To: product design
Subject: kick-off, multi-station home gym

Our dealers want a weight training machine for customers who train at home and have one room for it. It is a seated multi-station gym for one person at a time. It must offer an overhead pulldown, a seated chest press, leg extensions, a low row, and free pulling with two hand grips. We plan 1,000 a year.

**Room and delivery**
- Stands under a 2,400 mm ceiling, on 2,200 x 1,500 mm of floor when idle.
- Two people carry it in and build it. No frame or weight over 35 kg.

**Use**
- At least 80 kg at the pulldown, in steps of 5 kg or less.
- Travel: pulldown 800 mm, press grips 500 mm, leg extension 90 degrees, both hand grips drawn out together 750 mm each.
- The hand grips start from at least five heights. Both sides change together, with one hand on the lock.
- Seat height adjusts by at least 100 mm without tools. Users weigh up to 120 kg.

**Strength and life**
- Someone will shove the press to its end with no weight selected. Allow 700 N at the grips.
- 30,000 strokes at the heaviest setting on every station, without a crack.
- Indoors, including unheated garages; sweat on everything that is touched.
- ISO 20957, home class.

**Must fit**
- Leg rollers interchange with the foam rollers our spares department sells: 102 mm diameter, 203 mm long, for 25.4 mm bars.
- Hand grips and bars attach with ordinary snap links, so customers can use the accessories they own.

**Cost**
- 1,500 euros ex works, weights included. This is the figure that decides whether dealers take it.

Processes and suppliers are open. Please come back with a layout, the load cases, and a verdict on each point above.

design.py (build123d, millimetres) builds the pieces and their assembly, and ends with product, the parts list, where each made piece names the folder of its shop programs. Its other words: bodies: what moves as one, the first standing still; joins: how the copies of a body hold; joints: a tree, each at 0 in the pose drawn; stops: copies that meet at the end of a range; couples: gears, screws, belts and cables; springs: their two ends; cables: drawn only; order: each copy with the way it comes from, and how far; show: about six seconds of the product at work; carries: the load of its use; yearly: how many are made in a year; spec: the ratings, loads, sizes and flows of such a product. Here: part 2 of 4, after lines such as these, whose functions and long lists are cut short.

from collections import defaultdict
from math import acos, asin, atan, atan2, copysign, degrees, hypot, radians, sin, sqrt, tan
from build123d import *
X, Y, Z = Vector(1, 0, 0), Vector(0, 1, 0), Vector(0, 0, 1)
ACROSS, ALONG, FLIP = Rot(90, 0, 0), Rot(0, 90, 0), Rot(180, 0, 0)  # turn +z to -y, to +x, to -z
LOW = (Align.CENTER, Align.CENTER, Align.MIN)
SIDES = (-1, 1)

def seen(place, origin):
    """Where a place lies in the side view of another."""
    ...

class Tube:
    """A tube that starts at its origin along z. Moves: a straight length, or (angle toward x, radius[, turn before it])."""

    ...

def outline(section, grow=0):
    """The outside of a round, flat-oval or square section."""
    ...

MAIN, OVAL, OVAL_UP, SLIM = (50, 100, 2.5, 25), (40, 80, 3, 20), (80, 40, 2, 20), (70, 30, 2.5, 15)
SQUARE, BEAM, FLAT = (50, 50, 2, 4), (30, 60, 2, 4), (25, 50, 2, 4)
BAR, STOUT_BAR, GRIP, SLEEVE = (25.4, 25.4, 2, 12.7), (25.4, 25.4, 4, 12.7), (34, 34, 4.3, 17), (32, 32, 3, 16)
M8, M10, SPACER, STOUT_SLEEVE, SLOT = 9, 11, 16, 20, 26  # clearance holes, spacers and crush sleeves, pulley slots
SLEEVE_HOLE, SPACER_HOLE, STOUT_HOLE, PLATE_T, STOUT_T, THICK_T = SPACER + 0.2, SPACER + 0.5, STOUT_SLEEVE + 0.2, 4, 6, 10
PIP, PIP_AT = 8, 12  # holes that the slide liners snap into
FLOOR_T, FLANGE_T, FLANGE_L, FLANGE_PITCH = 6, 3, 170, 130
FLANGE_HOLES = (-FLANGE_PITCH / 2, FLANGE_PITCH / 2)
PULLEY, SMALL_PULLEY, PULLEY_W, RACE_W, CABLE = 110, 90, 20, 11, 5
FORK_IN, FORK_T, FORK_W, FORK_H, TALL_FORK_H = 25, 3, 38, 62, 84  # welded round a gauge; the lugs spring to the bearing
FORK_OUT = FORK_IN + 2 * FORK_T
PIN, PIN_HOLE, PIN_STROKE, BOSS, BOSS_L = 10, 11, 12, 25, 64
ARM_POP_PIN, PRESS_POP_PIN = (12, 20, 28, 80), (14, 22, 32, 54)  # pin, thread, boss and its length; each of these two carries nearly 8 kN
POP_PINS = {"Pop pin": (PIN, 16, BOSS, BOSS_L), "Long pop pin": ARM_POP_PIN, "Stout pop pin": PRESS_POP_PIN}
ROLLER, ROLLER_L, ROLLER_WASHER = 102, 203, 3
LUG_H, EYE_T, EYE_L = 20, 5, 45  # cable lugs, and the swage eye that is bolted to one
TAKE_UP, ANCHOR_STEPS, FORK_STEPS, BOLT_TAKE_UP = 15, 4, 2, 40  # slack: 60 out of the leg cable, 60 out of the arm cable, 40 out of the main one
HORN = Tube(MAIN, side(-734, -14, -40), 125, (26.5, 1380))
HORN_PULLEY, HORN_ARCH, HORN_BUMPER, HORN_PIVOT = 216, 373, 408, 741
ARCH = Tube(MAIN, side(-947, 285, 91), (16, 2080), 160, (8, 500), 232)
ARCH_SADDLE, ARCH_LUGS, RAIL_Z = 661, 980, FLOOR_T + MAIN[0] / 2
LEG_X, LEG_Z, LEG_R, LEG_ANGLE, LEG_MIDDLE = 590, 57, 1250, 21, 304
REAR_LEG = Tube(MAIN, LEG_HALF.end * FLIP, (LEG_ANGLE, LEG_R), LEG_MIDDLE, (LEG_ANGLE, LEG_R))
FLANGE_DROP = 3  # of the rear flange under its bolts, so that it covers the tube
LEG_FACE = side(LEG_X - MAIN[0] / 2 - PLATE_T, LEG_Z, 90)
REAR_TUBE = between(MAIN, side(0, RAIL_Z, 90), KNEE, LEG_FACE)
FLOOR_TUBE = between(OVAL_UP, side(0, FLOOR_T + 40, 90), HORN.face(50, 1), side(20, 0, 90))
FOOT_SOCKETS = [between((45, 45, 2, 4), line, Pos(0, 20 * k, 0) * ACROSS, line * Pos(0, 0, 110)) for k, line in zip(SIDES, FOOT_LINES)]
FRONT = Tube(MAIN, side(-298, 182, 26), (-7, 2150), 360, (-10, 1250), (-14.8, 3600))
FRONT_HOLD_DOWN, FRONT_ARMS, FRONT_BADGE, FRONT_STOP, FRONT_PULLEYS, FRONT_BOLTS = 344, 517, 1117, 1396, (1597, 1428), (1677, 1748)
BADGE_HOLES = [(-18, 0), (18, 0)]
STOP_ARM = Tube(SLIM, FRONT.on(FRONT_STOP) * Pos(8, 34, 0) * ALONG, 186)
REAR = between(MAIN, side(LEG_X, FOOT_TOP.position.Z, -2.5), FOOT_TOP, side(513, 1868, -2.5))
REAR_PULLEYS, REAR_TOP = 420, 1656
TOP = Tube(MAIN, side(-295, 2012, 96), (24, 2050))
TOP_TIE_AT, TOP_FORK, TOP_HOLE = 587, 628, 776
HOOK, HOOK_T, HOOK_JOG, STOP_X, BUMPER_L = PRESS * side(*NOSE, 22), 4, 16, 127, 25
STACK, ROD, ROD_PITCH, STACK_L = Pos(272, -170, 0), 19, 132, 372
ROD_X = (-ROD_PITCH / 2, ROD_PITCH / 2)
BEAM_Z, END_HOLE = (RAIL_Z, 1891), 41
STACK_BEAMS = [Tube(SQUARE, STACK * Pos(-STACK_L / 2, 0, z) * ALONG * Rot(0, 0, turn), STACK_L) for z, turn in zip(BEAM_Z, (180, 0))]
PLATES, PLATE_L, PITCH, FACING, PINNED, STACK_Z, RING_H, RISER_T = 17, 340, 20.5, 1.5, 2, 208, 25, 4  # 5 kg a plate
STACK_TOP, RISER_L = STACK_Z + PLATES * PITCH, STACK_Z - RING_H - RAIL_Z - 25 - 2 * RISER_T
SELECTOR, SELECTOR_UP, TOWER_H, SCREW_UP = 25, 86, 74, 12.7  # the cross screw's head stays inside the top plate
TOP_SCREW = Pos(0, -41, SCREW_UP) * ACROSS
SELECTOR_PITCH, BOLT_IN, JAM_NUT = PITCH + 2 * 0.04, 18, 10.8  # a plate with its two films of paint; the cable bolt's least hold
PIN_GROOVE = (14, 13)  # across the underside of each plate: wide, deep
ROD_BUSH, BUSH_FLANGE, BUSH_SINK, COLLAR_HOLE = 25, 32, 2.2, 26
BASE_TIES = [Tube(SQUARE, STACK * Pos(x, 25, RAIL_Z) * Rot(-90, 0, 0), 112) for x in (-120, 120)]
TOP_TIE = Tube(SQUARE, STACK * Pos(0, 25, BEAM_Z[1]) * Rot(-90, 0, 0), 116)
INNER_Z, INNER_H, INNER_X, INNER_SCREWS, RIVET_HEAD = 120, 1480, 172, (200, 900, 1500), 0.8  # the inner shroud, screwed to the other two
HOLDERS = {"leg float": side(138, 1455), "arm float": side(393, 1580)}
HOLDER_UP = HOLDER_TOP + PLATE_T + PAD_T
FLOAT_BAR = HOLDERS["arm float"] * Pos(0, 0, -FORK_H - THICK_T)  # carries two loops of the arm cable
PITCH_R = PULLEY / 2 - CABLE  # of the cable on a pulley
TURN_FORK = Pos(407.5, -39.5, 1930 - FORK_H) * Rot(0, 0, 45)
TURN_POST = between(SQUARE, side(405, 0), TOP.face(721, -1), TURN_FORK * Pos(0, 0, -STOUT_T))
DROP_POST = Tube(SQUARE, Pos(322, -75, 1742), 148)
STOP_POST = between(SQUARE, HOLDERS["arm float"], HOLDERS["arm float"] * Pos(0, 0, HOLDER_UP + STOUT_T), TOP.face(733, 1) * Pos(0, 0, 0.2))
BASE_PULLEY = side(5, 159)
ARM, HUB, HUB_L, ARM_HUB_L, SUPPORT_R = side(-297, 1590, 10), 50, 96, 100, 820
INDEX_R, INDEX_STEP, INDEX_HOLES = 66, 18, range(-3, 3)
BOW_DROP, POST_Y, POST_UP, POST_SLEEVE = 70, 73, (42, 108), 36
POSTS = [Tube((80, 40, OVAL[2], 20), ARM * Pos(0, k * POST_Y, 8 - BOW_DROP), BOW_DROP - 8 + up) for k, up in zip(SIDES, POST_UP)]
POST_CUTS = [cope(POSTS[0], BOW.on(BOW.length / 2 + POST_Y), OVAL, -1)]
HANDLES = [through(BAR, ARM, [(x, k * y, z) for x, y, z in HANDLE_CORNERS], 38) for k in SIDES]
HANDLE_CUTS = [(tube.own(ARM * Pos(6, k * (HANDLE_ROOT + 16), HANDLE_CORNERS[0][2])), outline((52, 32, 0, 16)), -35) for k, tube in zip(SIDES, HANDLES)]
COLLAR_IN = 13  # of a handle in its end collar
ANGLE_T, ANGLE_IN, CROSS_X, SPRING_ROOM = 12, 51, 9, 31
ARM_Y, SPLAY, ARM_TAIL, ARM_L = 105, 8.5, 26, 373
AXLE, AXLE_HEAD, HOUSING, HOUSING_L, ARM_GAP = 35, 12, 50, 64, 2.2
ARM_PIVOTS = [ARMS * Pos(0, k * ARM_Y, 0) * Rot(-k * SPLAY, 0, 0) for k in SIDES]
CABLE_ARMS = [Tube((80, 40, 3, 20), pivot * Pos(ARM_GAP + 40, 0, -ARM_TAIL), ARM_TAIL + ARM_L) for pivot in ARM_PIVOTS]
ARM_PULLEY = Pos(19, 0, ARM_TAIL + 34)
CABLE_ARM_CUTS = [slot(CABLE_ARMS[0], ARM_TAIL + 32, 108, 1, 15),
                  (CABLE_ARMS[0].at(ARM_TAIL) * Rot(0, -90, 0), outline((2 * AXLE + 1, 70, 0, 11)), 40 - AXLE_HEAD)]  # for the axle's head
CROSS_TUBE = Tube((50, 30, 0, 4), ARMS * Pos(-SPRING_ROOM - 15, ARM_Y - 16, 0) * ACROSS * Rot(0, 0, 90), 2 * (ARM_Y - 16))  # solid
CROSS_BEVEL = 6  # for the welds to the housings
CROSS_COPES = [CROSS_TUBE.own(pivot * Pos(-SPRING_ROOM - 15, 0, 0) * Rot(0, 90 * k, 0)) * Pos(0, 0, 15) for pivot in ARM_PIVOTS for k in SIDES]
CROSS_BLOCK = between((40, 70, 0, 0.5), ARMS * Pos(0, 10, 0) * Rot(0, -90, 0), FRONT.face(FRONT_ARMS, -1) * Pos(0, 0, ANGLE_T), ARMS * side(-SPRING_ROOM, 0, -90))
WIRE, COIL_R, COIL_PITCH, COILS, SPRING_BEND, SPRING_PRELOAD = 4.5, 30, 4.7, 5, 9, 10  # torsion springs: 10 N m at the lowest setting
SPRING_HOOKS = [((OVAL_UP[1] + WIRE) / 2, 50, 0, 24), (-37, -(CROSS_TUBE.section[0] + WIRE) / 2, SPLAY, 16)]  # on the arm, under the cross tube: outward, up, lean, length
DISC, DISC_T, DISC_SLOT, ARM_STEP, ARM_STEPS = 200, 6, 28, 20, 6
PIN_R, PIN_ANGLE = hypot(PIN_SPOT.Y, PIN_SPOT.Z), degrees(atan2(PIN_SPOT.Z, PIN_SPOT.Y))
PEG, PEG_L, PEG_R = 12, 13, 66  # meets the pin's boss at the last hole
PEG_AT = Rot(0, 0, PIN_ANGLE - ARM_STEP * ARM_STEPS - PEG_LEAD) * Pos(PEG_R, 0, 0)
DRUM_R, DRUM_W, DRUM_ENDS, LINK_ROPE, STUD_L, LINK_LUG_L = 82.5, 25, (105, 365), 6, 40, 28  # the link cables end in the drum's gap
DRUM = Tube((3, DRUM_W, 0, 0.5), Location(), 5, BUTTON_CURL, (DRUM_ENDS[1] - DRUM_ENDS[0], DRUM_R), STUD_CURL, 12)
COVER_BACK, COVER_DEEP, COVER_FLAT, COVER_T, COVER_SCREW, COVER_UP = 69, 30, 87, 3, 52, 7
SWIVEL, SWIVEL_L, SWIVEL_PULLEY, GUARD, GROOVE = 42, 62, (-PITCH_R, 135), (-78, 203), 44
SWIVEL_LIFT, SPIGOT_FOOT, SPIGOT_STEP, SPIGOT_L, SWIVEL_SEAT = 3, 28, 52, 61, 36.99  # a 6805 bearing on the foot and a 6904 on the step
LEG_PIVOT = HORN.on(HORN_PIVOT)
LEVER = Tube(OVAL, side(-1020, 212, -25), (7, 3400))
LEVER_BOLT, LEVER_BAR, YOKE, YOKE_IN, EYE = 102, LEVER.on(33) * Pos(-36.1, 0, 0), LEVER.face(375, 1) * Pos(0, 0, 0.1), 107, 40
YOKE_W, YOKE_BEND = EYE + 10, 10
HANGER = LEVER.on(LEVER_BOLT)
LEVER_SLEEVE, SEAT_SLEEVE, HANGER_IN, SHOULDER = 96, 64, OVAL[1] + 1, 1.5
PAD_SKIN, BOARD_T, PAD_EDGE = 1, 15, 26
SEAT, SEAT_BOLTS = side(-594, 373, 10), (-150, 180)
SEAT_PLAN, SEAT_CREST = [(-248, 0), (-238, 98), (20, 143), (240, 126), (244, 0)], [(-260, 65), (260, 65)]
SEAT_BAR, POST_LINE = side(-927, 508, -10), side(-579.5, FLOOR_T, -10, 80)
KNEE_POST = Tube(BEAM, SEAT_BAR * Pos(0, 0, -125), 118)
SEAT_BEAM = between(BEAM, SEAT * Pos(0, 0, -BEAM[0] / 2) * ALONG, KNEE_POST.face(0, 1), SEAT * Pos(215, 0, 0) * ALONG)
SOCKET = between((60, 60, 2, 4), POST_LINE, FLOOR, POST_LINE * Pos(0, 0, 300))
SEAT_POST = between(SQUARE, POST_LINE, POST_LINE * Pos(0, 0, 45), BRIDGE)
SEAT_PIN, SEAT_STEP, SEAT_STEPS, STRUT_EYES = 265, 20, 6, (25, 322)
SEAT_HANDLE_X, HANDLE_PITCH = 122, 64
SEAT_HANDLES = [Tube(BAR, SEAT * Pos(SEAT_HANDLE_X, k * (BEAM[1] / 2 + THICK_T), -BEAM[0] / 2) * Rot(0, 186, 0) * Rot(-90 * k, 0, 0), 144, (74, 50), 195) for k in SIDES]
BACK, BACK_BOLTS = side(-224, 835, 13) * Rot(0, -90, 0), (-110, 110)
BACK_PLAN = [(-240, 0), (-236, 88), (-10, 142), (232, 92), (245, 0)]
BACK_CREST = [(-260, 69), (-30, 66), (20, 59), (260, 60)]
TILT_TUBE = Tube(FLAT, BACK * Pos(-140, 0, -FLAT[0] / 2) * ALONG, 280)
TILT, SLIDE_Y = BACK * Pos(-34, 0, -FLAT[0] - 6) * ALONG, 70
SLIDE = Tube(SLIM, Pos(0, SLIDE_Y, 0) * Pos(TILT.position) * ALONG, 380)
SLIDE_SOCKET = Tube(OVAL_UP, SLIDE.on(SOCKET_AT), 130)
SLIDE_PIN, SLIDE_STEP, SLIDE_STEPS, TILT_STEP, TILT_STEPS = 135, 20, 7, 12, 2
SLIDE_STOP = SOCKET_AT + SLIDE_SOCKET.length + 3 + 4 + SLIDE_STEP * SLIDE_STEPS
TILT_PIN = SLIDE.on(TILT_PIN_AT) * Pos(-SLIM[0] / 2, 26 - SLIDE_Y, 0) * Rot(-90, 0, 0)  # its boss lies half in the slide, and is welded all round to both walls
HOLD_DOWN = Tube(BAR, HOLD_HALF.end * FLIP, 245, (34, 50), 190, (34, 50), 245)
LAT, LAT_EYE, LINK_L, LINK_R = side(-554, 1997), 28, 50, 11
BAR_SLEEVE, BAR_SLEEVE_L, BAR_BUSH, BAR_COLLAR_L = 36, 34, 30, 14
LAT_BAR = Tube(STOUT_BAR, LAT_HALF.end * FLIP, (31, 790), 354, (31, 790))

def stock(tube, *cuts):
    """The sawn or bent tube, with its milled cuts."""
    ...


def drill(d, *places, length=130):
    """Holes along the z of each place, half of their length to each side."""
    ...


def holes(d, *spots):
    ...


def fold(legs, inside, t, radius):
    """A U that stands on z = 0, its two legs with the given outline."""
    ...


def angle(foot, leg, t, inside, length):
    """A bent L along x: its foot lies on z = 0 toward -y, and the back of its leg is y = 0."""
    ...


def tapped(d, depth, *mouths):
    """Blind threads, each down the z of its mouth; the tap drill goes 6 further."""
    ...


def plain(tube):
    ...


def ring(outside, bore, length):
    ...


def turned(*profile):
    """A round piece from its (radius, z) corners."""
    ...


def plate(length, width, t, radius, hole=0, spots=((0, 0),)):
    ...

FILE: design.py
def make_short_post():
    with BuildPart() as piece:
        stock(POSTS[0], *POST_CUTS)
        drill(POST_SLEEVE + 0.2, POSTS[0].own(ARM * Pos(0, -POST_Y, 0) * ACROSS))
        drill(M8, POSTS[0].own(ARM * Pos(40, -POST_Y, 0) * ALONG), length=20)  # for the set screw
    return piece.part

def make_long_post():
    with BuildPart() as piece:
        stock(POSTS[1], *POST_CUTS)
        drill(POST_SLEEVE + 0.2, POSTS[1].own(ARM * Pos(0, POST_Y, 0) * ACROSS))
        drill(M8, POSTS[1].own(ARM * Pos(40, POST_Y, 0) * ALONG), length=20)  # for the set screw
        drill(PRESS_POP_PIN[2] + 0.2, POSTS[1].own(ARM * Pos(0, POST_Y, INDEX_R) * ACROSS))
    return piece.part


def make_post_sleeve():
    with BuildPart() as piece:
        add(ring(POST_SLEEVE, 25.5, 44))
        drill(8, Pos(15, 0, POST_Y - ARM_HUB_L / 2 - 2.5) * ALONG, length=12)
    return piece.part


def make_left_handle():
    with BuildPart() as piece:
        stock(HANDLES[0], HANDLE_CUTS[0])
    return piece.part


def make_right_handle():
    with BuildPart() as piece:
        stock(HANDLES[1], HANDLE_CUTS[1])
    return piece.part


def make_end_collar():
    with BuildPart() as piece:
        add(turned((0, 4), (15.5, 4), (17.5, 2), (17.5, -COLLAR_IN), (12.9, -COLLAR_IN), (12.9, 0), (0, 0)))
        drill(5, *[Rot(0, 0, turn) * Pos(15, 0, -COLLAR_IN / 2) * ALONG for turn in (0, -90)], length=8)
    return piece.part


# ---- Cable arms ----
def make_pivot_angle():
    """Lies on the front of the upright; its leg carries the pin that holds both arms."""
    with BuildPart() as piece:
        add(Pos(10, ANGLE_IN + ANGLE_T, 0) * angle(110, 73, ANGLE_T, MAIN[3], FLANGE_L + 20))
        drill(M10, *[Pos(x, 0, 0) for x in FLANGE_HOLES])
    return piece.part


def make_cross_tube():
    """A round-edged flat bar: the arms' pin and link cable bend it with 1,100 N m. It is welded all round to each housing, with the bevels filled."""
    with BuildPart() as piece:
        stock(CROSS_TUBE)
        drill(HOUSING, *[CROSS_TUBE.own(pivot * ALONG) for pivot in ARM_PIVOTS])
        with Locations(*[mouth * Pos(0, 0, -CROSS_BEVEL) for mouth in CROSS_COPES]):
            Cone(HOUSING / 2, HOUSING / 2 + CROSS_BEVEL, CROSS_BEVEL, align=LOW, mode=Mode.SUBTRACT)
    return piece.part


def make_cross_block():
    return plain(CROSS_BLOCK)


def make_arm_housing():
    return ring(HOUSING, AXLE + 4, HOUSING_L)  # for two flanged bushes


def spring_path(k):
    """An arm's torsion spring about z, x along the arm: its coil's angle, and at each end where the leg leaves the coil, its length and its hook's."""
    legs = []
    for way, (out, up, lean, hook) in zip(SIDES, SPRING_HOOKS):
        reach = hypot(out, up)
        legs.append((degrees(atan2(out, up) + way * acos(COIL_R / reach)) - lean, sqrt(reach**2 - COIL_R**2) - SPRING_BEND, hook))
    return 360 * COILS + legs[0][0] - legs[1][0], legs


def arm_spring(k):
    """It winds tighter as its arm swings down."""
    angle, legs = spring_path(k)
    height = COIL_PITCH * angle / 360
    edges = [Rot(0, 0, k * legs[0][0]) * Edge.make_helix(COIL_PITCH, height, COIL_R, lefthand=k > 0)]
    for way, z, (start, leg, hook) in zip(SIDES, (0, height), legs):
        with BuildLine(Plane(Rot(0, 0, k * start) * Pos(COIL_R, 0, z) * Plane(origin=(0, 0, 0), x_dir=-k * way * Y, z_dir=-k * X).location)) as end:
            FilletPolyline((0, 0), (leg + SPRING_BEND, 0), (leg + SPRING_BEND, SPRING_BEND + hook), radius=SPRING_BEND)
        edges += end.edges()
    path = Wire(edges)
    return Solid.sweep(Face(Wire.make_circle(WIRE / 2, Plane(path @ 0, z_dir=path % 0))), path)


def make_left_spring():
    return arm_spring(-1)


def make_right_spring():
    return arm_spring(1)


def make_arm_tube():
    with BuildPart() as piece:
        stock(CABLE_ARMS[0], *CABLE_ARM_CUTS)
        drill(SPACER_HOLE, ARM_PULLEY * ACROSS)
    return piece.part


def make_arm_end():
    """Closes the arm's tail, and ties the index disc to the axle's head."""
    with BuildPart() as piece:
        extrude(outline(OVAL_UP), PLATE_T)
        split(bisect_by=Plane.YZ.offset(AXLE_HEAD - 40))
    return piece.part


def make_stub_axle():  # M12 end
    step, head, r = HOUSING_L + ARM_GAP, -ARM_GAP - AXLE_HEAD, AXLE / 2 - 0.025
    return turned((0, head), (AXLE, head), (AXLE, -ARM_GAP), (r, -ARM_GAP), (r, step), (6, step), (6, step + 20), (5, step + 21), (0, step + 21))


def make_index_disc():
    with BuildPart() as piece:
        with BuildSketch():
            Circle(DISC / 2)
            with Locations((0, -ARM_TAIL - PLATE_T - 0.5)):
                Rectangle(DISC_SLOT, DISC, align=(Align.CENTER, Align.MIN), mode=Mode.SUBTRACT)
            with PolarLocations(PIN_R, ARM_STEPS + 1, PIN_ANGLE, -ARM_STEP * (ARM_STEPS + 1)):
                Circle(ARM_POP_PIN[0] / 2 + 0.25, mode=Mode.SUBTRACT)
            holes(PEG + 0.2, PEG_AT)
        extrude(amount=DISC_T / 2, both=True)
    return piece.part


def make_stop_peg():
    return ring(PEG, 0, PEG_L)


def make_drum():
    return plain(DRUM)


def make_link_lug():
    """The link cable drops through the slot; its button's shank, too thick for the slot, is then drawn into the hole."""
    with BuildPart() as piece:
        with BuildSketch():
            RectangleRounded(LINK_LUG_L, DRUM_W, 2)
            holes(M10, (0, 0))
            Rectangle(LINK_ROPE + 2, DRUM_W, align=(Align.CENTER, Align.MIN), mode=Mode.SUBTRACT)
        extrude(amount=THICK_T)
    return piece.part


def make_stud_lug():
    """The link cable's stud drops into the slot with both its nuts on."""
    with BuildPart() as piece:
        with BuildSketch():
            RectangleRounded(LINK_LUG_L, DRUM_W, 2)
            with Locations((0, DRUM_W / 2)):
                SlotCenterToCenter(DRUM_W, M10, rotation=90, mode=Mode.SUBTRACT)
        extrude(amount=THICK_T / 2, both=True)
    return piece.part


def make_arm_top():
    with BuildPart() as piece:
        with BuildSketch():
            add(outline(OVAL_UP, 3))
            holes(SPIGOT_FOOT + 0.2, (0, 0))
        extrude(amount=STOUT_T)
    return piece.part

def make_spigot():
    r, neck, foot = 12.495, 9.995, -STOUT_T - 4
    return turned((10.5, foot), (SPIGOT_FOOT / 2, foot), (SPIGOT_FOOT / 2, SWIVEL_LIFT), (r, SWIVEL_LIFT), (r, GROOVE - 3.5), (10.5, GROOVE - 3.5), (10.5, GROOVE + 3.5),
                  (r, GROOVE + 3.5), (r, SPIGOT_STEP), (neck, SPIGOT_STEP), (neck, SPIGOT_L - 0.5), (neck - 0.5, SPIGOT_L), (8, SPIGOT_L), (8, 36.5), (10.5, 35))


def make_swivel_hub():
    with BuildPart() as piece:
        seat, deep = SWIVEL_SEAT / 2, SPIGOT_L - SWIVEL_LIFT
        add(turned((seat, 0), (SWIVEL / 2, 0), (SWIVEL / 2, SWIVEL_L), (16.5, SWIVEL_L), (16.5, deep), (seat, deep)))
        drill(6, Pos(SWIVEL / 2, 0, GROOVE - SWIVEL_LIFT) * ALONG, length=10)  # its screw runs in the spigot's groove
    return piece.part


def make_swivel_cheek():
    edge, top = -sqrt((SWIVEL / 2) ** 2 - (FORK_IN / 2) ** 2), SWIVEL_L + SWIVEL_LIFT
    with BuildPart() as piece:
        with BuildSketch() as sketch:
            with BuildLine():
                Polyline((edge - 4, 10), (edge, 10), (edge, top), (12, top))
                ThreePointArc((12, top), (-3, 153), (-88, 216))
                ThreePointArc((-88, 216), (-88, 120), (edge - 4, 10))
            make_face()
            fillet(sketch.vertices().sort_by(Axis.Y)[-1], 10)
            holes(M10, SWIVEL_PULLEY)
            holes(10.2, GUARD)
        extrude(amount=FORK_T)
    return piece.part


def make_guard_pin():
    return ring(10, 0, FORK_OUT)


def make_cover_bracket():
    with BuildSketch() as legs:
        Rectangle(40, COVER_SCREW + 12, align=(Align.CENTER, Align.MIN))
        holes(4, (0, COVER_SCREW))
    with BuildPart() as piece:
        fold(legs.sketch, 2 * (COVER_FLAT - PLATE_T), PLATE_T, PLATE_T)
        drill(M10, *[Pos(0, y, 0) for y in FLANGE_HOLES])
    return piece.part

def cover_moulding():
    with BuildSketch() as plan:
        with Locations(*[(k * ARM_Y, COVER_UP) for k in SIDES]):
            Circle(DISC / 2)
        Rectangle(2 * ARM_Y, 2 * (COVER_FLAT + COVER_T + 0.4))
    with BuildPart() as piece:
        extrude(plan.sketch, COVER_DEEP, taper=1)
        extrude(offset(plan.sketch, -COVER_T, kind=Kind.INTERSECTION, mode=Mode.PRIVATE), COVER_DEEP - COVER_T, taper=1, mode=Mode.SUBTRACT)
    return piece.part


def make_drum_cover():
    with BuildPart() as piece:
        add(cover_moulding())
        drill(40, *[Pos(k * ARM_Y, COVER_UP, COVER_DEEP) for k in SIDES], length=20)  # for the cable
        drill(4.5, *[Pos(0, k * COVER_FLAT, COVER_SCREW - COVER_BACK + COVER_DEEP) * ACROSS for k in SIDES], length=20)
    return piece.part


# ---- Leg lever ----
def make_lever_tube():
    with BuildPart() as piece:
        stock(LEVER)
        drill(22.2, LEVER.at(LEVER_BOLT) * ACROSS)
    return piece.part


def make_lever_boss():
    return ring(22, SLEEVE_HOLE, OVAL[1])


def make_hanger_bush():
    """The roller hanger is clamped on it, and turns with it in the lever's greased boss."""
    return ring(SPACER, M10, HANGER_IN)


def make_lever_yoke():
    """Each stroke twists its web to and fro. It is welded all round to the lever, with the flares beside the flat filled."""
    pivot, root = seen(LEG_PIVOT, YOKE), STOUT_T + YOKE_BEND + 4
    with BuildSketch() as legs:
        with BuildLine():
            CenterArc(pivot, YOKE_W / 2, 0, 360)
            Line((-YOKE_W / 2, root), (YOKE_W / 2, root))
        make_hull()
        Rectangle(YOKE_W, root, align=(Align.CENTER, Align.MIN))
        holes(EYE + 0.2, pivot)
    with BuildPart() as piece:
        fold(legs.sketch, YOKE_IN + 2, STOUT_T, YOKE_BEND)
    return piece.part


def make_lever_eye():
    return turned((14, -SHOULDER), (EYE / 2, -SHOULDER), (EYE / 2, 10), (15.995, 10), (15.995, 0), (14, 0))  # for a 6201 bearing


def make_lever_shaft():
    with BuildPart() as piece:
        add(ring(12, 0, YOKE_IN + 19.5))
        tapped(8, 16, Location(), Pos(0, 0, YOKE_IN + 19.5))
    return piece.part


def make_hanger_link():
    bar = seen(LEVER_BAR, HANGER)
    with BuildPart() as piece:
        with BuildSketch():
            with BuildLine():
                CenterArc((0, 0), 14, 0, 360)
                CenterArc(bar, 24, 0, 360)
            make_hull()
            holes(M10, (0, 0))
            holes(SLEEVE[0] + 0.2, bar)
        extrude(amount=PLATE_T)
    return piece.part


def make_lever_sleeve():
    return plain(Tube(SLEEVE, Location(), LEVER_SLEEVE))


def make_seat_sleeve():
    return plain(Tube(SLEEVE, Location(), SEAT_SLEEVE))


ROLLER_SET = ROLLER_L + 2 * ROLLER_WASHER


def make_lever_bar():
    return plain(Tube(BAR, Location(), LEVER_SLEEVE + 2 * ROLLER_SET))


def make_seat_bar():
    return plain(Tube(BAR, Location(), SEAT_SLEEVE + 2 * ROLLER_SET))


def make_roller():
    return turned((12, 0), (40, 0), (ROLLER / 2, 8), (ROLLER / 2, ROLLER_L - 8), (40, ROLLER_L), (12, ROLLER_L))


def make_roller_washer():
    return ring(76, 26, ROLLER_WASHER)


def make_roller_cap():
    return turned((0, 9), (13, 9), (13.2, 7.5), (19.5, 7.5), (21, 6), (21.2, 0), (18.6, 0), (18.4, 5), (11.2, 5),
                  (11.1, 0), (10.5, -6), (11.1, -6), (10.4, -12), (8.6, -12), (8.2, 6.5), (0, 6.5))  # two barbs


# ---- Seat and back rest ----
def cushion(plan, crest, inset):
    """A pad's shape: half its plan as two ends and a side, and its height along the middle."""
    (nose, _), front, waist, rear, (tail, _) = [(x - copysign(inset, x), y - inset) for x, y in plan]
    with BuildPart() as piece:
        with BuildSketch() as sketch:
            with BuildLine():
                for k in SIDES:
                    ThreePointArc(*[(x, k * y) for x, y in (front, waist, rear)])
                for (x, y), middle in ((front, nose), (rear, tail)):
                    ThreePointArc((x, -y), (middle, 0), (x, y))
            make_face()
            fillet(sketch.vertices(), PAD_EDGE + 6 - inset)
        extrude(amount=100)
        with BuildSketch(Plane.XZ) as profile:
            with BuildLine():
                Polyline(*[(x, z - inset) for x, z in crest], (crest[-1][0], 110), (crest[0][0], 110), close=True)
            make_face()
            if len(crest) > 2:
                fillet(profile.vertices().filter_by(lambda v: abs(v.X) < 200), 120)
        extrude(amount=200, both=True, mode=Mode.SUBTRACT)
        top = [f for f in piece.faces() if f.normal_at().Z > 0.5]
        fillet([e for f in top for e in f.edges() if abs(e.center().Y) > 1 or abs(e.center().X) > 200], PAD_EDGE - inset)
    return piece.part


def pad_board(plan, crest, bolts):
    with BuildPart() as piece:
        add(cushion(plan, crest, PAD_SKIN))
        split(bisect_by=Plane.XY.offset(BOARD_T), keep=Keep.BOTTOM)
        drill(10, *[Pos(x, 0, 0) for x in bolts])
    return piece.part


def pad_foam(plan, crest):
    with BuildPart() as piece:
        add(Pos(0, 0, -BOARD_T) * cushion(plan, crest, PAD_SKIN))
        split(bisect_by=Plane.XY)
    return piece.part


def pad_cover(plan, crest):
    with BuildPart() as piece:
        add(cushion(plan, crest, 0))
        add(cushion(plan, crest, PAD_SKIN), mode=Mode.SUBTRACT)
    return piece.part


def make_seat_board():
    return pad_board(SEAT_PLAN, SEAT_CREST, SEAT_BOLTS)


def make_seat_foam():
    return pad_foam(SEAT_PLAN, SEAT_CREST)


def make_seat_cover():
    return pad_cover(SEAT_PLAN, SEAT_CREST)


def make_back_board():
    return pad_board(BACK_PLAN, BACK_CREST, BACK_BOLTS)


def make_back_foam():
    return pad_foam(BACK_PLAN, BACK_CREST)


def make_back_cover():
    return pad_cover(BACK_PLAN, BACK_CREST)


def pad_holes(tube, pad, bolts):
    """A pad's bolts pass the far wall of the tube, and bear on the wall next to the board."""
    drill(M8, *[tube.own(pad * Pos(x, 0, 0)) for x in bolts], length=10)
    drill(22, *[tube.own(pad * Pos(x, 0, -tube.section[0])) for x in bolts], length=10)


def make_seat_beam():
    with BuildPart() as piece:
        stock(SEAT_BEAM)
        pad_holes(SEAT_BEAM, SEAT, SEAT_BOLTS)
        drill(SLEEVE_HOLE, *[SEAT_BEAM.own(SEAT * Pos(SEAT_HANDLE_X + k * HANDLE_PITCH / 2, 0, -BEAM[0] / 2) * ACROSS) for k in SIDES])
    return piece.part


def make_knee_post():
    with BuildPart() as piece:
        stock(KNEE_POST)
        drill(SLEEVE[0], KNEE_POST.own(SEAT_BAR * ACROSS))
    return piece.part


def make_seat_bridge():
    return plate(90, 150, THICK_T, 10)


def make_seat_post():
    with BuildPart() as piece:
        stock(SEAT_POST)
        drill(M10, SEAT_POST.own(POST_LINE * Pos(0, 0, STRUT_EYES[1]) * ACROSS))
        drill(PIN_HOLE, *[SEAT_POST.own(POST_LINE * Pos(0, 25, SEAT_PIN - SEAT_STEP * k) * ACROSS) for k in range(SEAT_STEPS + 1)], length=20)
    return piece.part


def make_handle_plate():
    return plate(HANDLE_PITCH + 32, BEAM[0], THICK_T, 4, M10, [(k * HANDLE_PITCH / 2, 0) for k in SIDES])


def make_seat_handle():
    return plain(SEAT_HANDLES[0])


def make_back_slide():
    with BuildPart() as piece:
        stock(SLIDE)
        drill(BOSS, ACROSS, SLIDE.own(TILT_PIN))
        drill(PIN_HOLE, *[SLIDE.own(SLIDE.face(SLIDE_PIN + SLIDE_STEP * k, -1)) for k in range(SLIDE_STEPS + 1)], length=20)
        drill(8, Pos(0, 0, SLIDE_STOP) * ACROSS)  # for the stop pin
    return piece.part


def make_tilt_boss():
    return ring(BOSS, 16, 58)  # for two flanged bushes


def make_tilt_tube():
    with BuildPart() as piece:
        stock(TILT_TUBE)
        pad_holes(TILT_TUBE, BACK, BACK_BOLTS)
    return piece.part


def make_tilt_axle():
    with BuildPart() as piece:
        add(ring(12, 0, 112.3))
        tapped(8, 16, Location())
    return piece.part


def make_tilt_sector():
    x, z = seen(TILT_PIN, TILT)
    radius, angle = hypot(x, z), degrees(atan2(z, x))
    with BuildPart() as piece:
        with BuildSketch():
            with BuildLine():
                rim = CenterArc((0, 0), radius + 14, angle - 11, degrees(acos(-6 / (radius + 14))) - angle + 11)
                Polyline(rim @ 0, (-6, 10), rim @ 1)
            make_face()
            with PolarLocations(radius, TILT_STEPS + 1, angle, TILT_STEP * (TILT_STEPS + 1)):
                Circle(PIN_HOLE / 2, mode=Mode.SUBTRACT)
        extrude(amount=PLATE_T)
    return piece.part


def make_roller_stop():
    return ring(40, BAR[0] + 0.2, PLATE_T)


def make_hold_down_bar():
    return plain(HOLD_DOWN)


# ---- Pulldown bar ----
def make_pulldown_bar():
    return plain(LAT_BAR)


def make_bar_eye():
    with BuildPart() as piece:
        with BuildSketch():
            with BuildLine():
                CenterArc((0, 0), BAR_SLEEVE / 2 + 4, 0, 360)
                CenterArc((0, LAT_EYE), 13, 0, 360)
            make_hull()
            holes(BAR_SLEEVE + 0.2, (0, 0))
            holes(12, (0, LAT_EYE))
        extrude(amount=PLATE_T)
    return piece.part


def make_bar_sleeve():
    return ring(BAR_SLEEVE, BAR_BUSH, BAR_SLEEVE_L)


def make_bar_collar():
    """Held by a set screw from below, so that the bar has no weld where it bends most."""
    with BuildPart() as piece:
        add(ring(42, BAR[0] + 0.2, BAR_COLLAR_L))
        drill(6, Pos(-17, 0, BAR_COLLAR_L / 2) * ALONG, length=12)
    return piece.part


# ---- Tube caps ----
def cap(section, height):
    """A hollow plug with a rounded head; two barbs stand proud of the tube's bore."""
    wall = section[2]
    with BuildPart() as piece:
        extrude(outline(section), height, taper=2)
        fillet(piece.edges().group_by(Axis.Z)[-1], height * 0.45)
        for z in (0, -5):
            extrude(Pos(0, 0, z) * outline(section, 0.4 - wall), 5, dir=-Z, taper=7)
        extrude(Pos(0, 0, -10) * outline(section, -wall - 2), height + 7.5, taper=1, mode=Mode.SUBTRACT)
    return piece.part


def make_main_cap():
    return cap(MAIN, 10)


def make_oval_cap():
    return cap(OVAL, 10)


def make_slim_cap():
    return cap(SLIM, 7)


def make_foot_cap():
    """A main cap with a sole that reaches back under the tube, and carries it on a rib."""
    with BuildPart() as piece:
        add(cap(MAIN, 10))
        for width, top, length in ((28, -47.5, 3), (28, -LEG_Z + 3.5, -40), (6, -MAIN[1] / 2, -36)):
            with BuildSketch():
                with Locations((0, -LEG_Z)):
                    Rectangle(width, top + LEG_Z, align=(Align.CENTER, Align.MIN))
            extrude(amount=length, taper=0.6)
    return piece.part


# ---- Bought parts, modelled simply ----
def hex_bolt(d, length):
    """With its captive washer."""
    flats, head, washer = {8: (13, 5.3, 18), 10: (16, 6.4, 27)}[d]
    with BuildPart() as piece:
        with BuildSketch():
            RegularPolygon(flats / 2, 6, major_radius=False)
        extrude(amount=head + 2)
        add(turned((0, 2 - length), (d / 2, 2 - length), (d / 2, 0), (washer / 2, 0), (washer / 2, 2), (0, 2)))
    return piece.part


def nut(d, flats, height, collar=0, washer=0):
    with BuildPart() as piece:
        with BuildSketch():
            RegularPolygon(flats / 2, 6, major_radius=False)
        extrude(amount=height)
        if collar:
            Cylinder(flats * 0.45, height + collar, align=LOW)
        if washer:
            Cylinder(washer / 2, 2, align=LOW)
        drill(d, Location())
    return piece.part


def button_screw(d, length):
    return turned((0, -length), (d / 2, -length), (d / 2, 0), (0.875 * d, 0), (0.875 * d, 0.1 * d), (0.7 * d, 0.35 * d), (0.35 * d, 0.55 * d), (0.3 * d, 0.55 * d), (0.3 * d, 0.2 * d), (0, 0.2 * d))


def countersunk_screw(d, length):
    return turned((0, -length), (d / 2, -length), (d / 2, -0.62 * d), (1.12 * d, 0), (0.3 * d, 0), (0.3 * d, -0.4 * d), (0, -0.4 * d))


def set_screw(d, length):
    return turned((0, -length), (d / 2, -length), (d / 2, 0), (d / 4, 0), (d / 4, -d / 3), (0, -d / 3))


def bush(bore, outside, length, flange, t):
    return turned((bore / 2, t), (flange / 2, t), (flange / 2, 0), (outside / 2, 0), (outside / 2, -length), (bore / 2, -length))


def pin_body(pin, thread, boss, length):
    r, t = pin / 2 + 0.05, thread / 2
    return turned((r, 0.3), (t - 0.85, 0.3), (t - 0.85, length - 14), (t, length - 14), (t, length), (t + 3, length), (t + 3, length + 10), (r, length + 10),
                  (r, 10 + PIN_STROKE), (r + 1.15, 10 + PIN_STROKE), (r + 1.15, 6), (r, 6))


def plunger(pin, thread, boss, length):
    r, tip, top = pin / 2, 1.5 - PIN_STROKE, length + 10
    return turned((0, tip), (r - 1, tip), (r, tip + 1), (r, 6), (r + 1, 6), (r + 1, 10), (r, 10), (r, top), (10, top), (10, top + 8),
                  (20, top + 11), (22, top + 14), (21, top + 18), (12, top + 21), (0, top + 22))


def strut(moving):
    """A gas strut from its lower eye: the rod with its piston, or the cylinder."""
    span, stroke = STRUT_EYES[1] - STRUT_EYES[0], SEAT_STEP * SEAT_STEPS
    with BuildPart() as piece:
        if moving:
            add(turned((0, span - 8), (9, span - 16), (9, 130), (4.1, 130), (4.1, 140), (7.5, 140), (7.5, 148 + stroke), (0, 148 + stroke)))
        else:
            add(turned((0, 6), (4, 6), (4, 140 + stroke), (7.4, 140 + stroke), (7.4, 148 + stroke), (0, 148 + stroke)))
        eye = Pos(0, 0, span) * ACROSS if moving else ALONG
        with Locations(eye):
            Cylinder(11, 46 if moving else 56)  # each eye with its two spacer tubes in one
        drill(10.2, eye)
    return piece.part


def liner(inner, outer, length, hole=0):
    """A flanged plastic liner between two telescoping tubes; two pips snap into the outer one."""
    with BuildPart() as piece:
        extrude(outline(outer), 3)
        extrude(outline(outer, -outer[2]), -length)
        with Locations(Pos(0, 0, -PIP_AT) * ACROSS):
            Cylinder(PIP / 2 - 0.2, outer[1] - 2 * outer[2] + 1.6)
        extrude(outline(inner, 0.25), 200, both=True, mode=Mode.SUBTRACT)
        if hole:
            drill(12, Pos(0, 30, -hole) * ACROSS, length=20)
    return piece.part


def bumper(d, tip):
    return turned((0, -20), (5, -20), (5, 0), (d / 2, 0), (d / 2, 12), (tip / 2, BUMPER_L), (0, BUMPER_L))


def t_nut():
    return turned((4, 1.5), (11, 1.5), (11, 0), (5.02, 0), (5.02, -12), (4, -12))


def rivet_nut():
    return turned((2, RIVET_HEAD), (4.5, RIVET_HEAD), (4.5, 0), (3.02, 0), (3.02, -9), (2, -9))


def stack_pin():
    return turned((0, -100), (4, -100), (PIN / 2, -98), (PIN / 2, 0), (11, 0), (9, 16), (21, 22), (22, 26), (18, 29), (0, 30))


def cable_bolt():
    shoulder = JAM_NUT + BOLT_TAKE_UP
    return turned((0, -BOLT_IN), (6, -BOLT_IN), (6, shoulder), (10, shoulder), (10, shoulder + 28), (5, shoulder + 36), (0, shoulder + 36))


def link_stud():
    return turned((0, -16), (5, -16), (5, 16), (4.5, 17), (4.5, STUD_L), (0, STUD_L))


def link_button():
    return turned((0, -THICK_T), (5, -THICK_T), (5, 0), (8, 0), (8, 10), (6, 12), (0, 12))


def cable_eye():
    """A flat swage eye about z; its shank points along y."""
    with BuildPart() as piece:
        add(Pos(0, 0, -EYE_T / 2) * ring(22, 10.5, EYE_T))
        with Locations((0, 9, 0)):
            Box(8, 14, EYE_T, align=(Align.CENTER, Align.MIN, Align.CENTER))
        add(Pos(0, EYE_L, 0) * ACROSS * ring(9, 0, EYE_L - 21))
    return piece.part


def cable_end():
    """An eye at the origin, with the ball stop above it. It is screwed onto the cable's 8 mm stud once that has been threaded through the frame."""
    with BuildPart() as piece:
        Torus(8, 3, rotation=(90, 0, 0))
        with Locations((0, 0, 8)):
            Cylinder(2.5, 15, align=LOW)
        with Locations((0, 0, 31)):
            Sphere(14)
        drill(8, Pos(0, 0, 45), length=50)
    return piece.part


def snap_link():
    """Its wire's middle passes through the origin and LINK_L below."""
    r = LINK_R
    with BuildLine(Plane.YZ) as path:
        Line((r, -LINK_L / 2 + 4), (r, -r))
        ThreePointArc((r, -r), (0, 0), (-r, -r))
        Line((-r, -r), (-r, r - LINK_L))
        ThreePointArc((-r, r - LINK_L), (0, -LINK_L), (r, r - LINK_L))
        Line((r, r - LINK_L), (r, -LINK_L / 2 - 4))
    return Solid.sweep(Face(Wire.make_circle(3, Plane((0, r, -LINK_L / 2 + 4)))), path.wire())


def handle_ring():
    with BuildPart() as piece:
        Torus(14, 3, rotation=(0, 90, 0))
    return piece.part


def strap_handle():
    """Hangs from its ring at the origin: a strap with three more rings, and a ribbed grip in a webbing triangle."""
    with BuildPart() as piece:
        with BuildSketch(Plane.XZ):
            with BuildLine():
                Polyline((-2, -16), (-2, -170), (-68, -275), (-68, -300), (68, -300), (68, -275), (2, -170), (2, -16), close=True)
            make_face()
            Polygon((0, -172), (-65, -276), (-65, -297), (65, -297), (65, -276), align=None, mode=Mode.SUBTRACT)
        extrude(amount=13, both=True)
        with Locations(*[Pos(16, 0, z) for z in (-60, -105, -150)]):
            Torus(16, 3)
        add(handle_ring(), mode=Mode.SUBTRACT)
        with Locations(Pos(0, 0, -295) * ALONG):
            add(turned((0, -66), *[(17 - 2.5 * (k % 2 == 0), -66 + 6.6 * k) for k in range(21)], (0, 66)))
    return piece.part


def grip(tube, start):
    """Foam tube over a handle, from start up to the end collar."""
    first, *middle, last = tube.moves
    return plain(Tube(GRIP, Location(), first - start, *middle, last - COLLAR_IN))


# ---- Where each copy goes, how it gets there, and what holds it ----
PLACES, BODIES, JOINS, JOINTS = defaultdict(list), defaultdict(list, frame=[]), [], []


def heading(place, way=Z):
    return (place * Pos(way)).position - place.position

class Unit:
    """A weldment or sub-assembly. Its steps say which way each copy comes from; put() takes that way in the copy's own axes."""

    def __init__(self, name, body=None):
        self.name, self.body, self.steps = name, body or name, []

    def add(self, piece, place, body=None, **joins):
        PLACES[piece].append(place)
        copy = f"{piece}-{len(PLACES[piece])}"
        BODIES[body or self.body].append(copy)
        JOINS.extend([copy, other, how] for how, others in joins.items() for other in ([others] if isinstance(others, str) else others))
        return copy

    def put(self, piece, place, way=Z, travel=60, body=None, then=None, **joins):
        copy = self.add(piece, place, body, **joins)
        return self.step([copy], heading(place, way), travel, then)[0]

    def step(self, copies, way, travel, then=None):
        self.steps.append({"put": copies, **({"path": [way * travel, *then]} if then else {"from": way, "travel": travel})})
        return copies

    def thread(self, piece, place, along, body=None, **joins):
        copy = self.add(piece, place, body, **joins)
        self.steps.append({"put": [copy], "along": along})
        return copy

    def put_pair(self, pieces, bodies, place, travel=40, then=None, **joins):
        """The two parts of a bought unit; the joins hold the first."""
        return self.step([self.add(pieces[0], place, bodies[0], **joins), self.add(pieces[1], place, bodies[1])], heading(place), travel, then)

    def fit(self, unit, way, travel, then=None):
        self.steps.append({"group": unit.name, "steps": unit.steps})
        self.step(["@" + unit.name], way, travel, then)


def joint(name, kind, on, place, limits=None, **more):
    JOINTS.append({"name": name, "type": kind, "on": on, "moves": name, "at": place.position, "axis": heading(place), **({"range": limits} if limits else {}), **more})


def outward(place, k, y):
    """On the near (-1) or far (1) side of a place, z pointing out and x up."""
    return place * Pos(0, k * y, 0) * Rot(-90 * k, 0, 0) * Rot(0, 0, -90 * k)


def both_sides(place, inside, t):
    """Places of two plates, with the way that each comes from."""
    return [(place * Pos(0, -inside / 2, 0) * ACROSS, Z), (place * Pos(0, inside / 2 + t, 0) * ACROSS, -Z)]


def ends(tube):
    return tube.place * FLIP, tube.end


BOLTS = (30, 50, 60, 65, 70, 75, 80, 85, 100, 110, 120, 130)


def bolt(unit, middle, grip, body=None, low=False):
    """An M10 bolt and its lock nut, each with a captive washer, tightened to 30 N m; z points to the nut. A low one has a thin nut and thread locker."""
    length = next(n for n in BOLTS if n >= grip + (9 if low else 17))
    unit.put(f"Bolt M10x{length}", middle * FLIP * Pos(0, 0, grip / 2), travel=length, body=body)
    unit.put("Thin nut" if low else "Lock nut", middle * Pos(0, 0, grip / 2), travel=24, body=body)


def screw(unit, piece, face, body=None, then=None):
    """A screw on its washer. Screws and studs that have no lock nut go in with thread locker."""
    washer, t = {"M10": ("Washer", 2), "M8": ("Washer M8", 1.6), "M4": ("Washer M4", 0.8)}[piece[6:piece.index("x")]]
    unit.put(washer, face, travel=5, body=body, then=then)
    return unit.put(piece, face * Pos(0, 0, t), travel=26, body=body, then=then)


def weld_sleeves(unit, copy, tube, *middles):
    """A crush sleeve for each bolt of a flange."""
    for s in (middle + x for middle in middles for x in FLANGE_HOLES):
        unit.put("Short sleeve", tube.face(s, -1) * Pos(0, 0, -MAIN[0]), weld=copy)

def clamp_flange(unit, tube, s, way):
    """Two bolts through a tube and the flanges on both its faces; the nuts lie on the way side."""
    for x in FLANGE_HOLES:
        bolt(unit, tube.on(s + x) * Rot(0, 90 * way, 0), MAIN[0] + 2 * FLANGE_T)


def fit_pulley(unit, axle, way, grip=FORK_OUT, piece="Pulley", spacers=None, dip=None):
    """A pulley on its bearing and bolt; gives what a cable needs to know of it. dip: how far off its place it goes in."""
    wheel = Unit(f"pulley {len(PLACES['Pulley bearing outer']) + 1}")
    race, _ = wheel.put_pair(("Pulley bearing outer", "Pulley bearing inner"), (None, unit.body), axle)
    wheel.put(piece, axle, overmould=race)
    for turn in (Location(), FLIP):
        wheel.put("Pulley sleeve", axle * turn * Pos(0, 0, RACE_W / 2), travel=10, body=unit.body)
    unit.fit(wheel, *((dip, 1, [way * 120]) if dip else (way, 120)))
    for turn in (Location(), FLIP) if spacers else ():  # with the pulley between the cheeks, or through a tube's wall
        (wheel if grip > MAIN[1] else unit).put(spacers, axle * turn * Pos(0, 0, FORK_IN / 2), body=unit.body)
    bolt(unit, axle, grip)
    joint(wheel.name, "hinge", unit.body, axle)
    return unit.body, axle, {"Pulley": PITCH_R, "Small pulley": SMALL_PULLEY / 2 - CABLE, "Wide pulley": 38}[piece]


def weld_fork(unit, fork, onto, piece="Pulley lug"):
    for place, way in both_sides(fork, FORK_IN, FORK_T):
        unit.put(piece, place, Y, weld=onto)


def fork_pulley(unit, fork, height=FORK_H, way=Z):
    return fit_pulley(unit, fork * Pos(0, 0, height) * ACROSS, heading(fork, way))


def pop_pin(unit, name, place, then=None, kind="Pop pin"):
    joint(name, "slide", unit.body, place, [0, PIN_STROKE])
    return unit.put_pair((kind + " body", kind + " plunger"), (None, name), place, POP_PINS[kind][3] + 14, then)[1]


def fit_rollers(unit, bar, tube):
    for end in ends(tube):
        unit.put("Roller washer", end * Pos(0, 0, -ROLLER_SET), travel=215)
        unit.put("Roller", end * Pos(0, 0, ROLLER_WASHER - ROLLER_SET), travel=215, press=bar)
        unit.put("Roller washer", end * Pos(0, 0, -ROLLER_WASHER), travel=10)
        unit.put("Roller cap", end, travel=20, press=bar)


def fit_grip(unit, piece, handle, tube, start):
    unit.thread(piece, tube.on(start), handle, press=handle)
    unit.put("End collar", tube.end, travel=20)
    for turn in (0, -90):
        unit.put("Set screw M5", tube.end * Rot(0, 0, turn) * Pos(BAR[3] + 5, 0, -COLLAR_IN / 2) * ALONG, travel=10)


def fit_pad(unit, name, place, bolts):
    pad = Unit(name.lower() + " pad", unit.body)
    board = pad.put(name + " board", place)
    for x in bolts:
        pad.put("T-nut", place * Pos(x, 0, BOARD_T), travel=20, press=board)
    pad.put(name + " foam", place * Pos(0, 0, BOARD_T), glue=board)
    pad.put(name + " cover", place, travel=80, glue=board)  # glued, and also folded under the board and stapled
    unit.fit(pad, heading(place), 30)
    for x in bolts:
        unit.put("Bolt M8x20", place * Pos(x, 0, -BEAM[2]) * FLIP)


def clip_on(unit, place, end, body, eye=None):
    """A snap link is turned into an eye, and takes the cable's end. It moves with the eye, if that is named, else with the end."""
    link = unit.add("Snap link", place, None if eye else body, linked=eye or [])
    unit.steps.append({"put": [link], "turn": {"at": (place * Pos(0, 0, LINK_R - LINK_L)).position, "axis": heading(place, X), "angle": -90},
                       "path": [heading(place, way) for way in (Y * (LINK_R - LINK_L / 2), Z * 9, -X * 40)]})
    unit.thread("Cable end", end, link, body, linked=[] if eye else link)
    unit.put("End stud", end * Pos(0, 0, 20), travel=26, body=body)


def hook_on(unit, place, eye, end, body):
    clip_on(unit, place, end, body, eye)
    joint(unit.name, "hinge", body, Pos(end.position) * Rot(-90, 0, 0), slack=True)
    return unit


gym = Unit("gym", "frame")

# Base weldment. Every frame is MIG welded in a jig and coated before anything is pressed, glued or bolted to it
base = Unit("base", "frame")
front_plate = base.put("Front floor plate", Pos(-665, 0, 0))
horn = base.put("Horn", HORN.place, weld=front_plate)
floor_tube = base.put("Floor tube", FLOOR_TUBE.place, weld=[horn, front_plate])
rear_plate = base.put("Rear floor plate", Pos(110, 0, 0), -Z, weld=floor_tube)
arch = base.put("Arch", ARCH.place, Z - X, weld=[horn, floor_tube])
weld_sleeves(base, arch, ARCH, ARCH_SADDLE)
rear_tube = base.put("Rear tube", REAR_TUBE.place, weld=[arch, rear_plate])
base.put("Rear flange", LEG_FACE * Pos(FLANGE_DROP, 0, 0), weld=rear_tube)
ties = [base.put("Base tie", tie.place, -Z, weld=rear_tube) for tie in BASE_TIES]
base_beam = base.put("Stack beam", STACK_BEAMS[0].place, Y, weld=ties)
BEAM_ENDS = [STACK * Rot(0, 0, 90 * k) * ACROSS * Pos(0, 0, STACK_L / 2) for k in SIDES]
for end in BEAM_ENDS:
    base.put("Beam end", end * Pos(0, BEAM_Z[0], 0), weld=base_beam)
sockets = [base.put("Foot socket", socket.place, weld=floor_tube) for socket in FOOT_SOCKETS]
seat_socket = base.put("Seat socket", SOCKET.place, weld=[front_plate, arch])
SEAT_POP = POST_LINE * Pos(0, 30, SEAT_PIN) * Rot(-90, 0, 0)
base.put("Pin boss", SEAT_POP, weld=seat_socket)
for place, way in both_sides(BASE_PULLEY, FORK_IN, FORK_T):
    base.put("Base lug", place, Y, weld=arch)
ANCHOR = Pos(188, 0, RAIL_Z + 25)
base.put("Anchor lug", ANCHOR * Pos(0, EYE_T / 2 + 2 + PLATE_T, 0) * ACROSS, Y, weld=rear_tube)
RETURN_FORK = Pos(FLOAT_BAR.position.X - PITCH_R, 0, RAIL_Z + 25 + STOUT_T) * Rot(0, 0, 90)
weld_fork(base, RETURN_FORK, base.put("Stop plate", RETURN_FORK * Pos(0, 0, -STOUT_T), weld=rear_tube), "Take-up lug")
BUMPER_PAD = HORN.face(HORN_BUMPER, -1)
base.put("Bumper pad", BUMPER_PAD, weld=horn)
base.put("Pivot sleeve", LEG_PIVOT * Pos(0, YOKE_IN / 2 - SHOULDER, 0) * ACROSS, travel=110, weld=horn)
for x in (-160, *ROD_X, 160):  # the inner two stand under the risers, and take a dropped stack to the floor
    base.put("Beam foot", STACK * Pos(x, 0, 0), -Z, glue=base_beam)
base.put("Main cap", HORN.end, press=horn)
base.put("Insert 45", FOOT_SOCKETS[1].end, press=sockets[1])
base.put("Thin nut", BUMPER_PAD * Pos(0, 0, THICK_T))
leg_bumper = base.put("Leg bumper", BUMPER_PAD * Pos(0, 0, THICK_T + 5))
ANCHOR_EYE = ANCHOR * Pos(0, 0, LUG_H + TAKE_UP * ANCHOR_STEPS) * ACROSS
base.put("Washer", ANCHOR_EYE * Pos(0, 0, -EYE_T / 2 - 2), travel=30)
base.put("Cable eye", ANCHOR_EYE, travel=30)
bolt(base, ANCHOR_EYE * Pos(0, 0, -1 - PLATE_T / 2), EYE_T + 2 + PLATE_T)
gym.steps = base.steps
horn_pulley = fit_pulley(gym, HORN.on(HORN_PULLEY) * ACROSS, heading(HORN.on(HORN_PULLEY), -X), MAIN[1], spacers="Long spacer")
base_pulley = fit_pulley(gym, BASE_PULLEY * ACROSS, Z)
return_pulley = fork_pulley(gym, RETURN_FORK, FORK_H + TAKE_UP * FORK_STEPS)

feet = Unit("rear leg", "frame")
rear_leg = feet.put("Rear leg", REAR_LEG.place)
weld_sleeves(feet, rear_leg, REAR_LEG, REAR_LEG.length / 2)
for turn, end in zip((0, 180), ends(REAR_LEG)):
    feet.put("Foot cap", end * Rot(0, 0, turn), press=rear_leg)
gym.fit(feet, X, 60)

# Front upright
front = Unit("front upright", "frame")
upright = front.put("Front upright", FRONT.place)
weld_sleeves(front, upright, FRONT, FRONT_HOLD_DOWN, FRONT_ARMS)
for s in FRONT_BOLTS:
    front.put("Long sleeve", outward(FRONT.on(s), -1, -MAIN[1] / 2), travel=105, weld=upright)
front.put("Flange", ARCH.face(ARCH_SADDLE, -1), -Z, weld=upright)
stop_arm = front.put("Stop arm", STOP_ARM.place, weld=upright)
leg_stop = front.put("Float stop", HOLDERS["leg float"] * Pos(0, 19, HOLDER_UP), -Y, weld=stop_arm)
slide_socket = front.put("Slide socket", SLIDE_SOCKET.place, Y, weld=upright)  # all round, with the flares filled
SLIDE_POP = SLIDE.face(SLIDE_PIN, -1) * Pos(0, 0, 0.5)
front.put("Pin boss", SLIDE_POP, weld=slide_socket)
BADGE = FRONT.face(FRONT_BADGE, -1) * Rot(0, 0, 90) * Pos(0, 0, 0.05)
front.put("Badge mount", BADGE, weld=upright)
front.put("Slim cap", STOP_ARM.end, press=stop_arm)
liners = [front.put("Slide liner", end, snap=slide_socket) for end in ends(SLIDE_SOCKET)]
front.put("Badge", BADGE * Pos(0, 0, STOUT_T))
for spot in BADGE_HOLES:
    front.put("Screw M4x6", BADGE * Pos(*spot, STOUT_T + 2))
front_pulleys = [fit_pulley(front, FRONT.on(s) * ACROSS, -X, MAIN[1], spacers="Long spacer") for s in FRONT_PULLEYS]
gym.fit(front, heading(ARCH.face(ARCH_SADDLE, -1)), 60)
gym.put("Flange", ARCH.face(ARCH_SADDLE, 1), travel=20)
for x in FLANGE_HOLES:  # the leg cable passes under the rear one
    bolt(gym, ARCH.on(ARCH_SADDLE + x) * ALONG, MAIN[0] + 2 * FLANGE_T, low=x > 0)

# Weight stack
TOP_PLATE = STACK * Pos(0, 0, STACK_TOP)
rods, rings = [], []
for x in ROD_X:
    foot = STACK * Pos(x, 0, RAIL_Z + 25)
    rods.append(gym.put("Guide rod", STACK * Pos(x, 0, FLOOR_T + SQUARE[2])))
    riser = Unit(f"riser {len(rods)}", "frame")
    riser_tube = riser.put("Riser tube", foot * Pos(0, 0, RISER_T))
    riser.put("Riser disc", foot, -Z, weld=riser_tube)
    riser.put("Riser disc", foot * Pos(0, 0, RISER_T + RISER_L), weld=riser_tube)
    gym.fit(riser, Z, 1900)
    rings.append(gym.put("Rubber ring", STACK * Pos(x, 0, STACK_Z - RING_H), travel=1800))
under = rings
for k in range(PLATES):
    weight, place = Unit(f"weight {k + 1}", "stack" if k >= PLATES - PINNED else "frame"), STACK * Pos(0, 0, STACK_Z + PITCH * (k + 0.5))
    under = weight.put("Weight plate", place, rests=under if k != PLATES - PINNED else [])
    for x in ROD_X:
        weight.put("Plate bush", place * Pos(x, 0, PITCH / 2 - BUSH_SINK), travel=25, press=under)
    gym.fit(weight, Z, 1750)
stack = Unit("stack")
top_plate = stack.put("Top plate", TOP_PLATE)
for x in ROD_X:
    guide_bush = stack.put("Guide bush", TOP_PLATE * Pos(x, 0, TOWER_H), press=top_plate)
stack.put("Selector rod", TOP_PLATE, -Z, 100)
stack.put("Screw M10x50", TOP_PLATE * TOP_SCREW)
stack.put("Jam nut M12", TOP_PLATE * Pos(0, 0, SELECTOR_UP))
stack.put("Cable bolt", TOP_PLATE * Pos(0, 0, SELECTOR_UP))
gym.fit(stack, Z, 1750)
STACK_PIN = TOP_PLATE * Pos(0, -60, PIN_GROOVE[1] / 2 - SELECTOR_PITCH * PINNED) * ACROSS
gym.put("Stack pin", STACK_PIN, travel=105, body="stack pin")
for x in ROD_X:
    collar = STACK * Pos(x, 0, BEAM_Z[1] - 25 - 22) * Rot(0, 0, -90)
    rod_collar = gym.put("Rod collar", collar, travel=70)
    gym.put("Set screw M8", collar * Pos(ROD / 2 + 10, 0, 11) * ALONG, travel=15)

# Top frame
top = Unit("top frame", "frame")
top_tube = top.put("Top tube", TOP.place)
top.put("Flange", REAR.face(REAR_TOP, -1), -Z, weld=top_tube)
TOP_FORKS = [TOP.face(TOP_FORK, 1) * Pos(0, 0, 0.2 + STOUT_T), TURN_FORK, DROP_POST.place * Pos(0, 0, -STOUT_T) * Rot(0, 180, 0),
             STACK * Pos(0, PITCH_R, BEAM_Z[1] + 25) * Rot(0, 0, -90)]
weld_fork(top, TOP_FORKS[0], top.put("Stop plate", TOP_FORKS[0] * Pos(0, 0, -STOUT_T), weld=top_tube))  # the plate spreads the pull over the flat
stop_post = top.put("Stop post", STOP_POST.place, -Z, weld=top_tube)
arm_stop = top.put("Stop plate", STOP_POST.place * Pos(0, 0, -STOUT_T), -Z, weld=stop_post)
turn_post = top.put("Turn post", TURN_POST.place, weld=top_tube)
weld_fork(top, TOP_FORKS[1], top.put("Turn shelf", TURN_POST.end * Pos(0, -20, 0), weld=turn_post))
top_tie = top.put("Top tie", TOP_TIE.place, -Z, weld=top_tube)
drop_post = top.put("Drop post", DROP_POST.place, -Y, weld=[top_tie, top_tube])
weld_fork(top, TOP_FORKS[2], top.put("Stop plate", DROP_POST.place * Pos(0, 0, -STOUT_T), -Z, weld=drop_post))
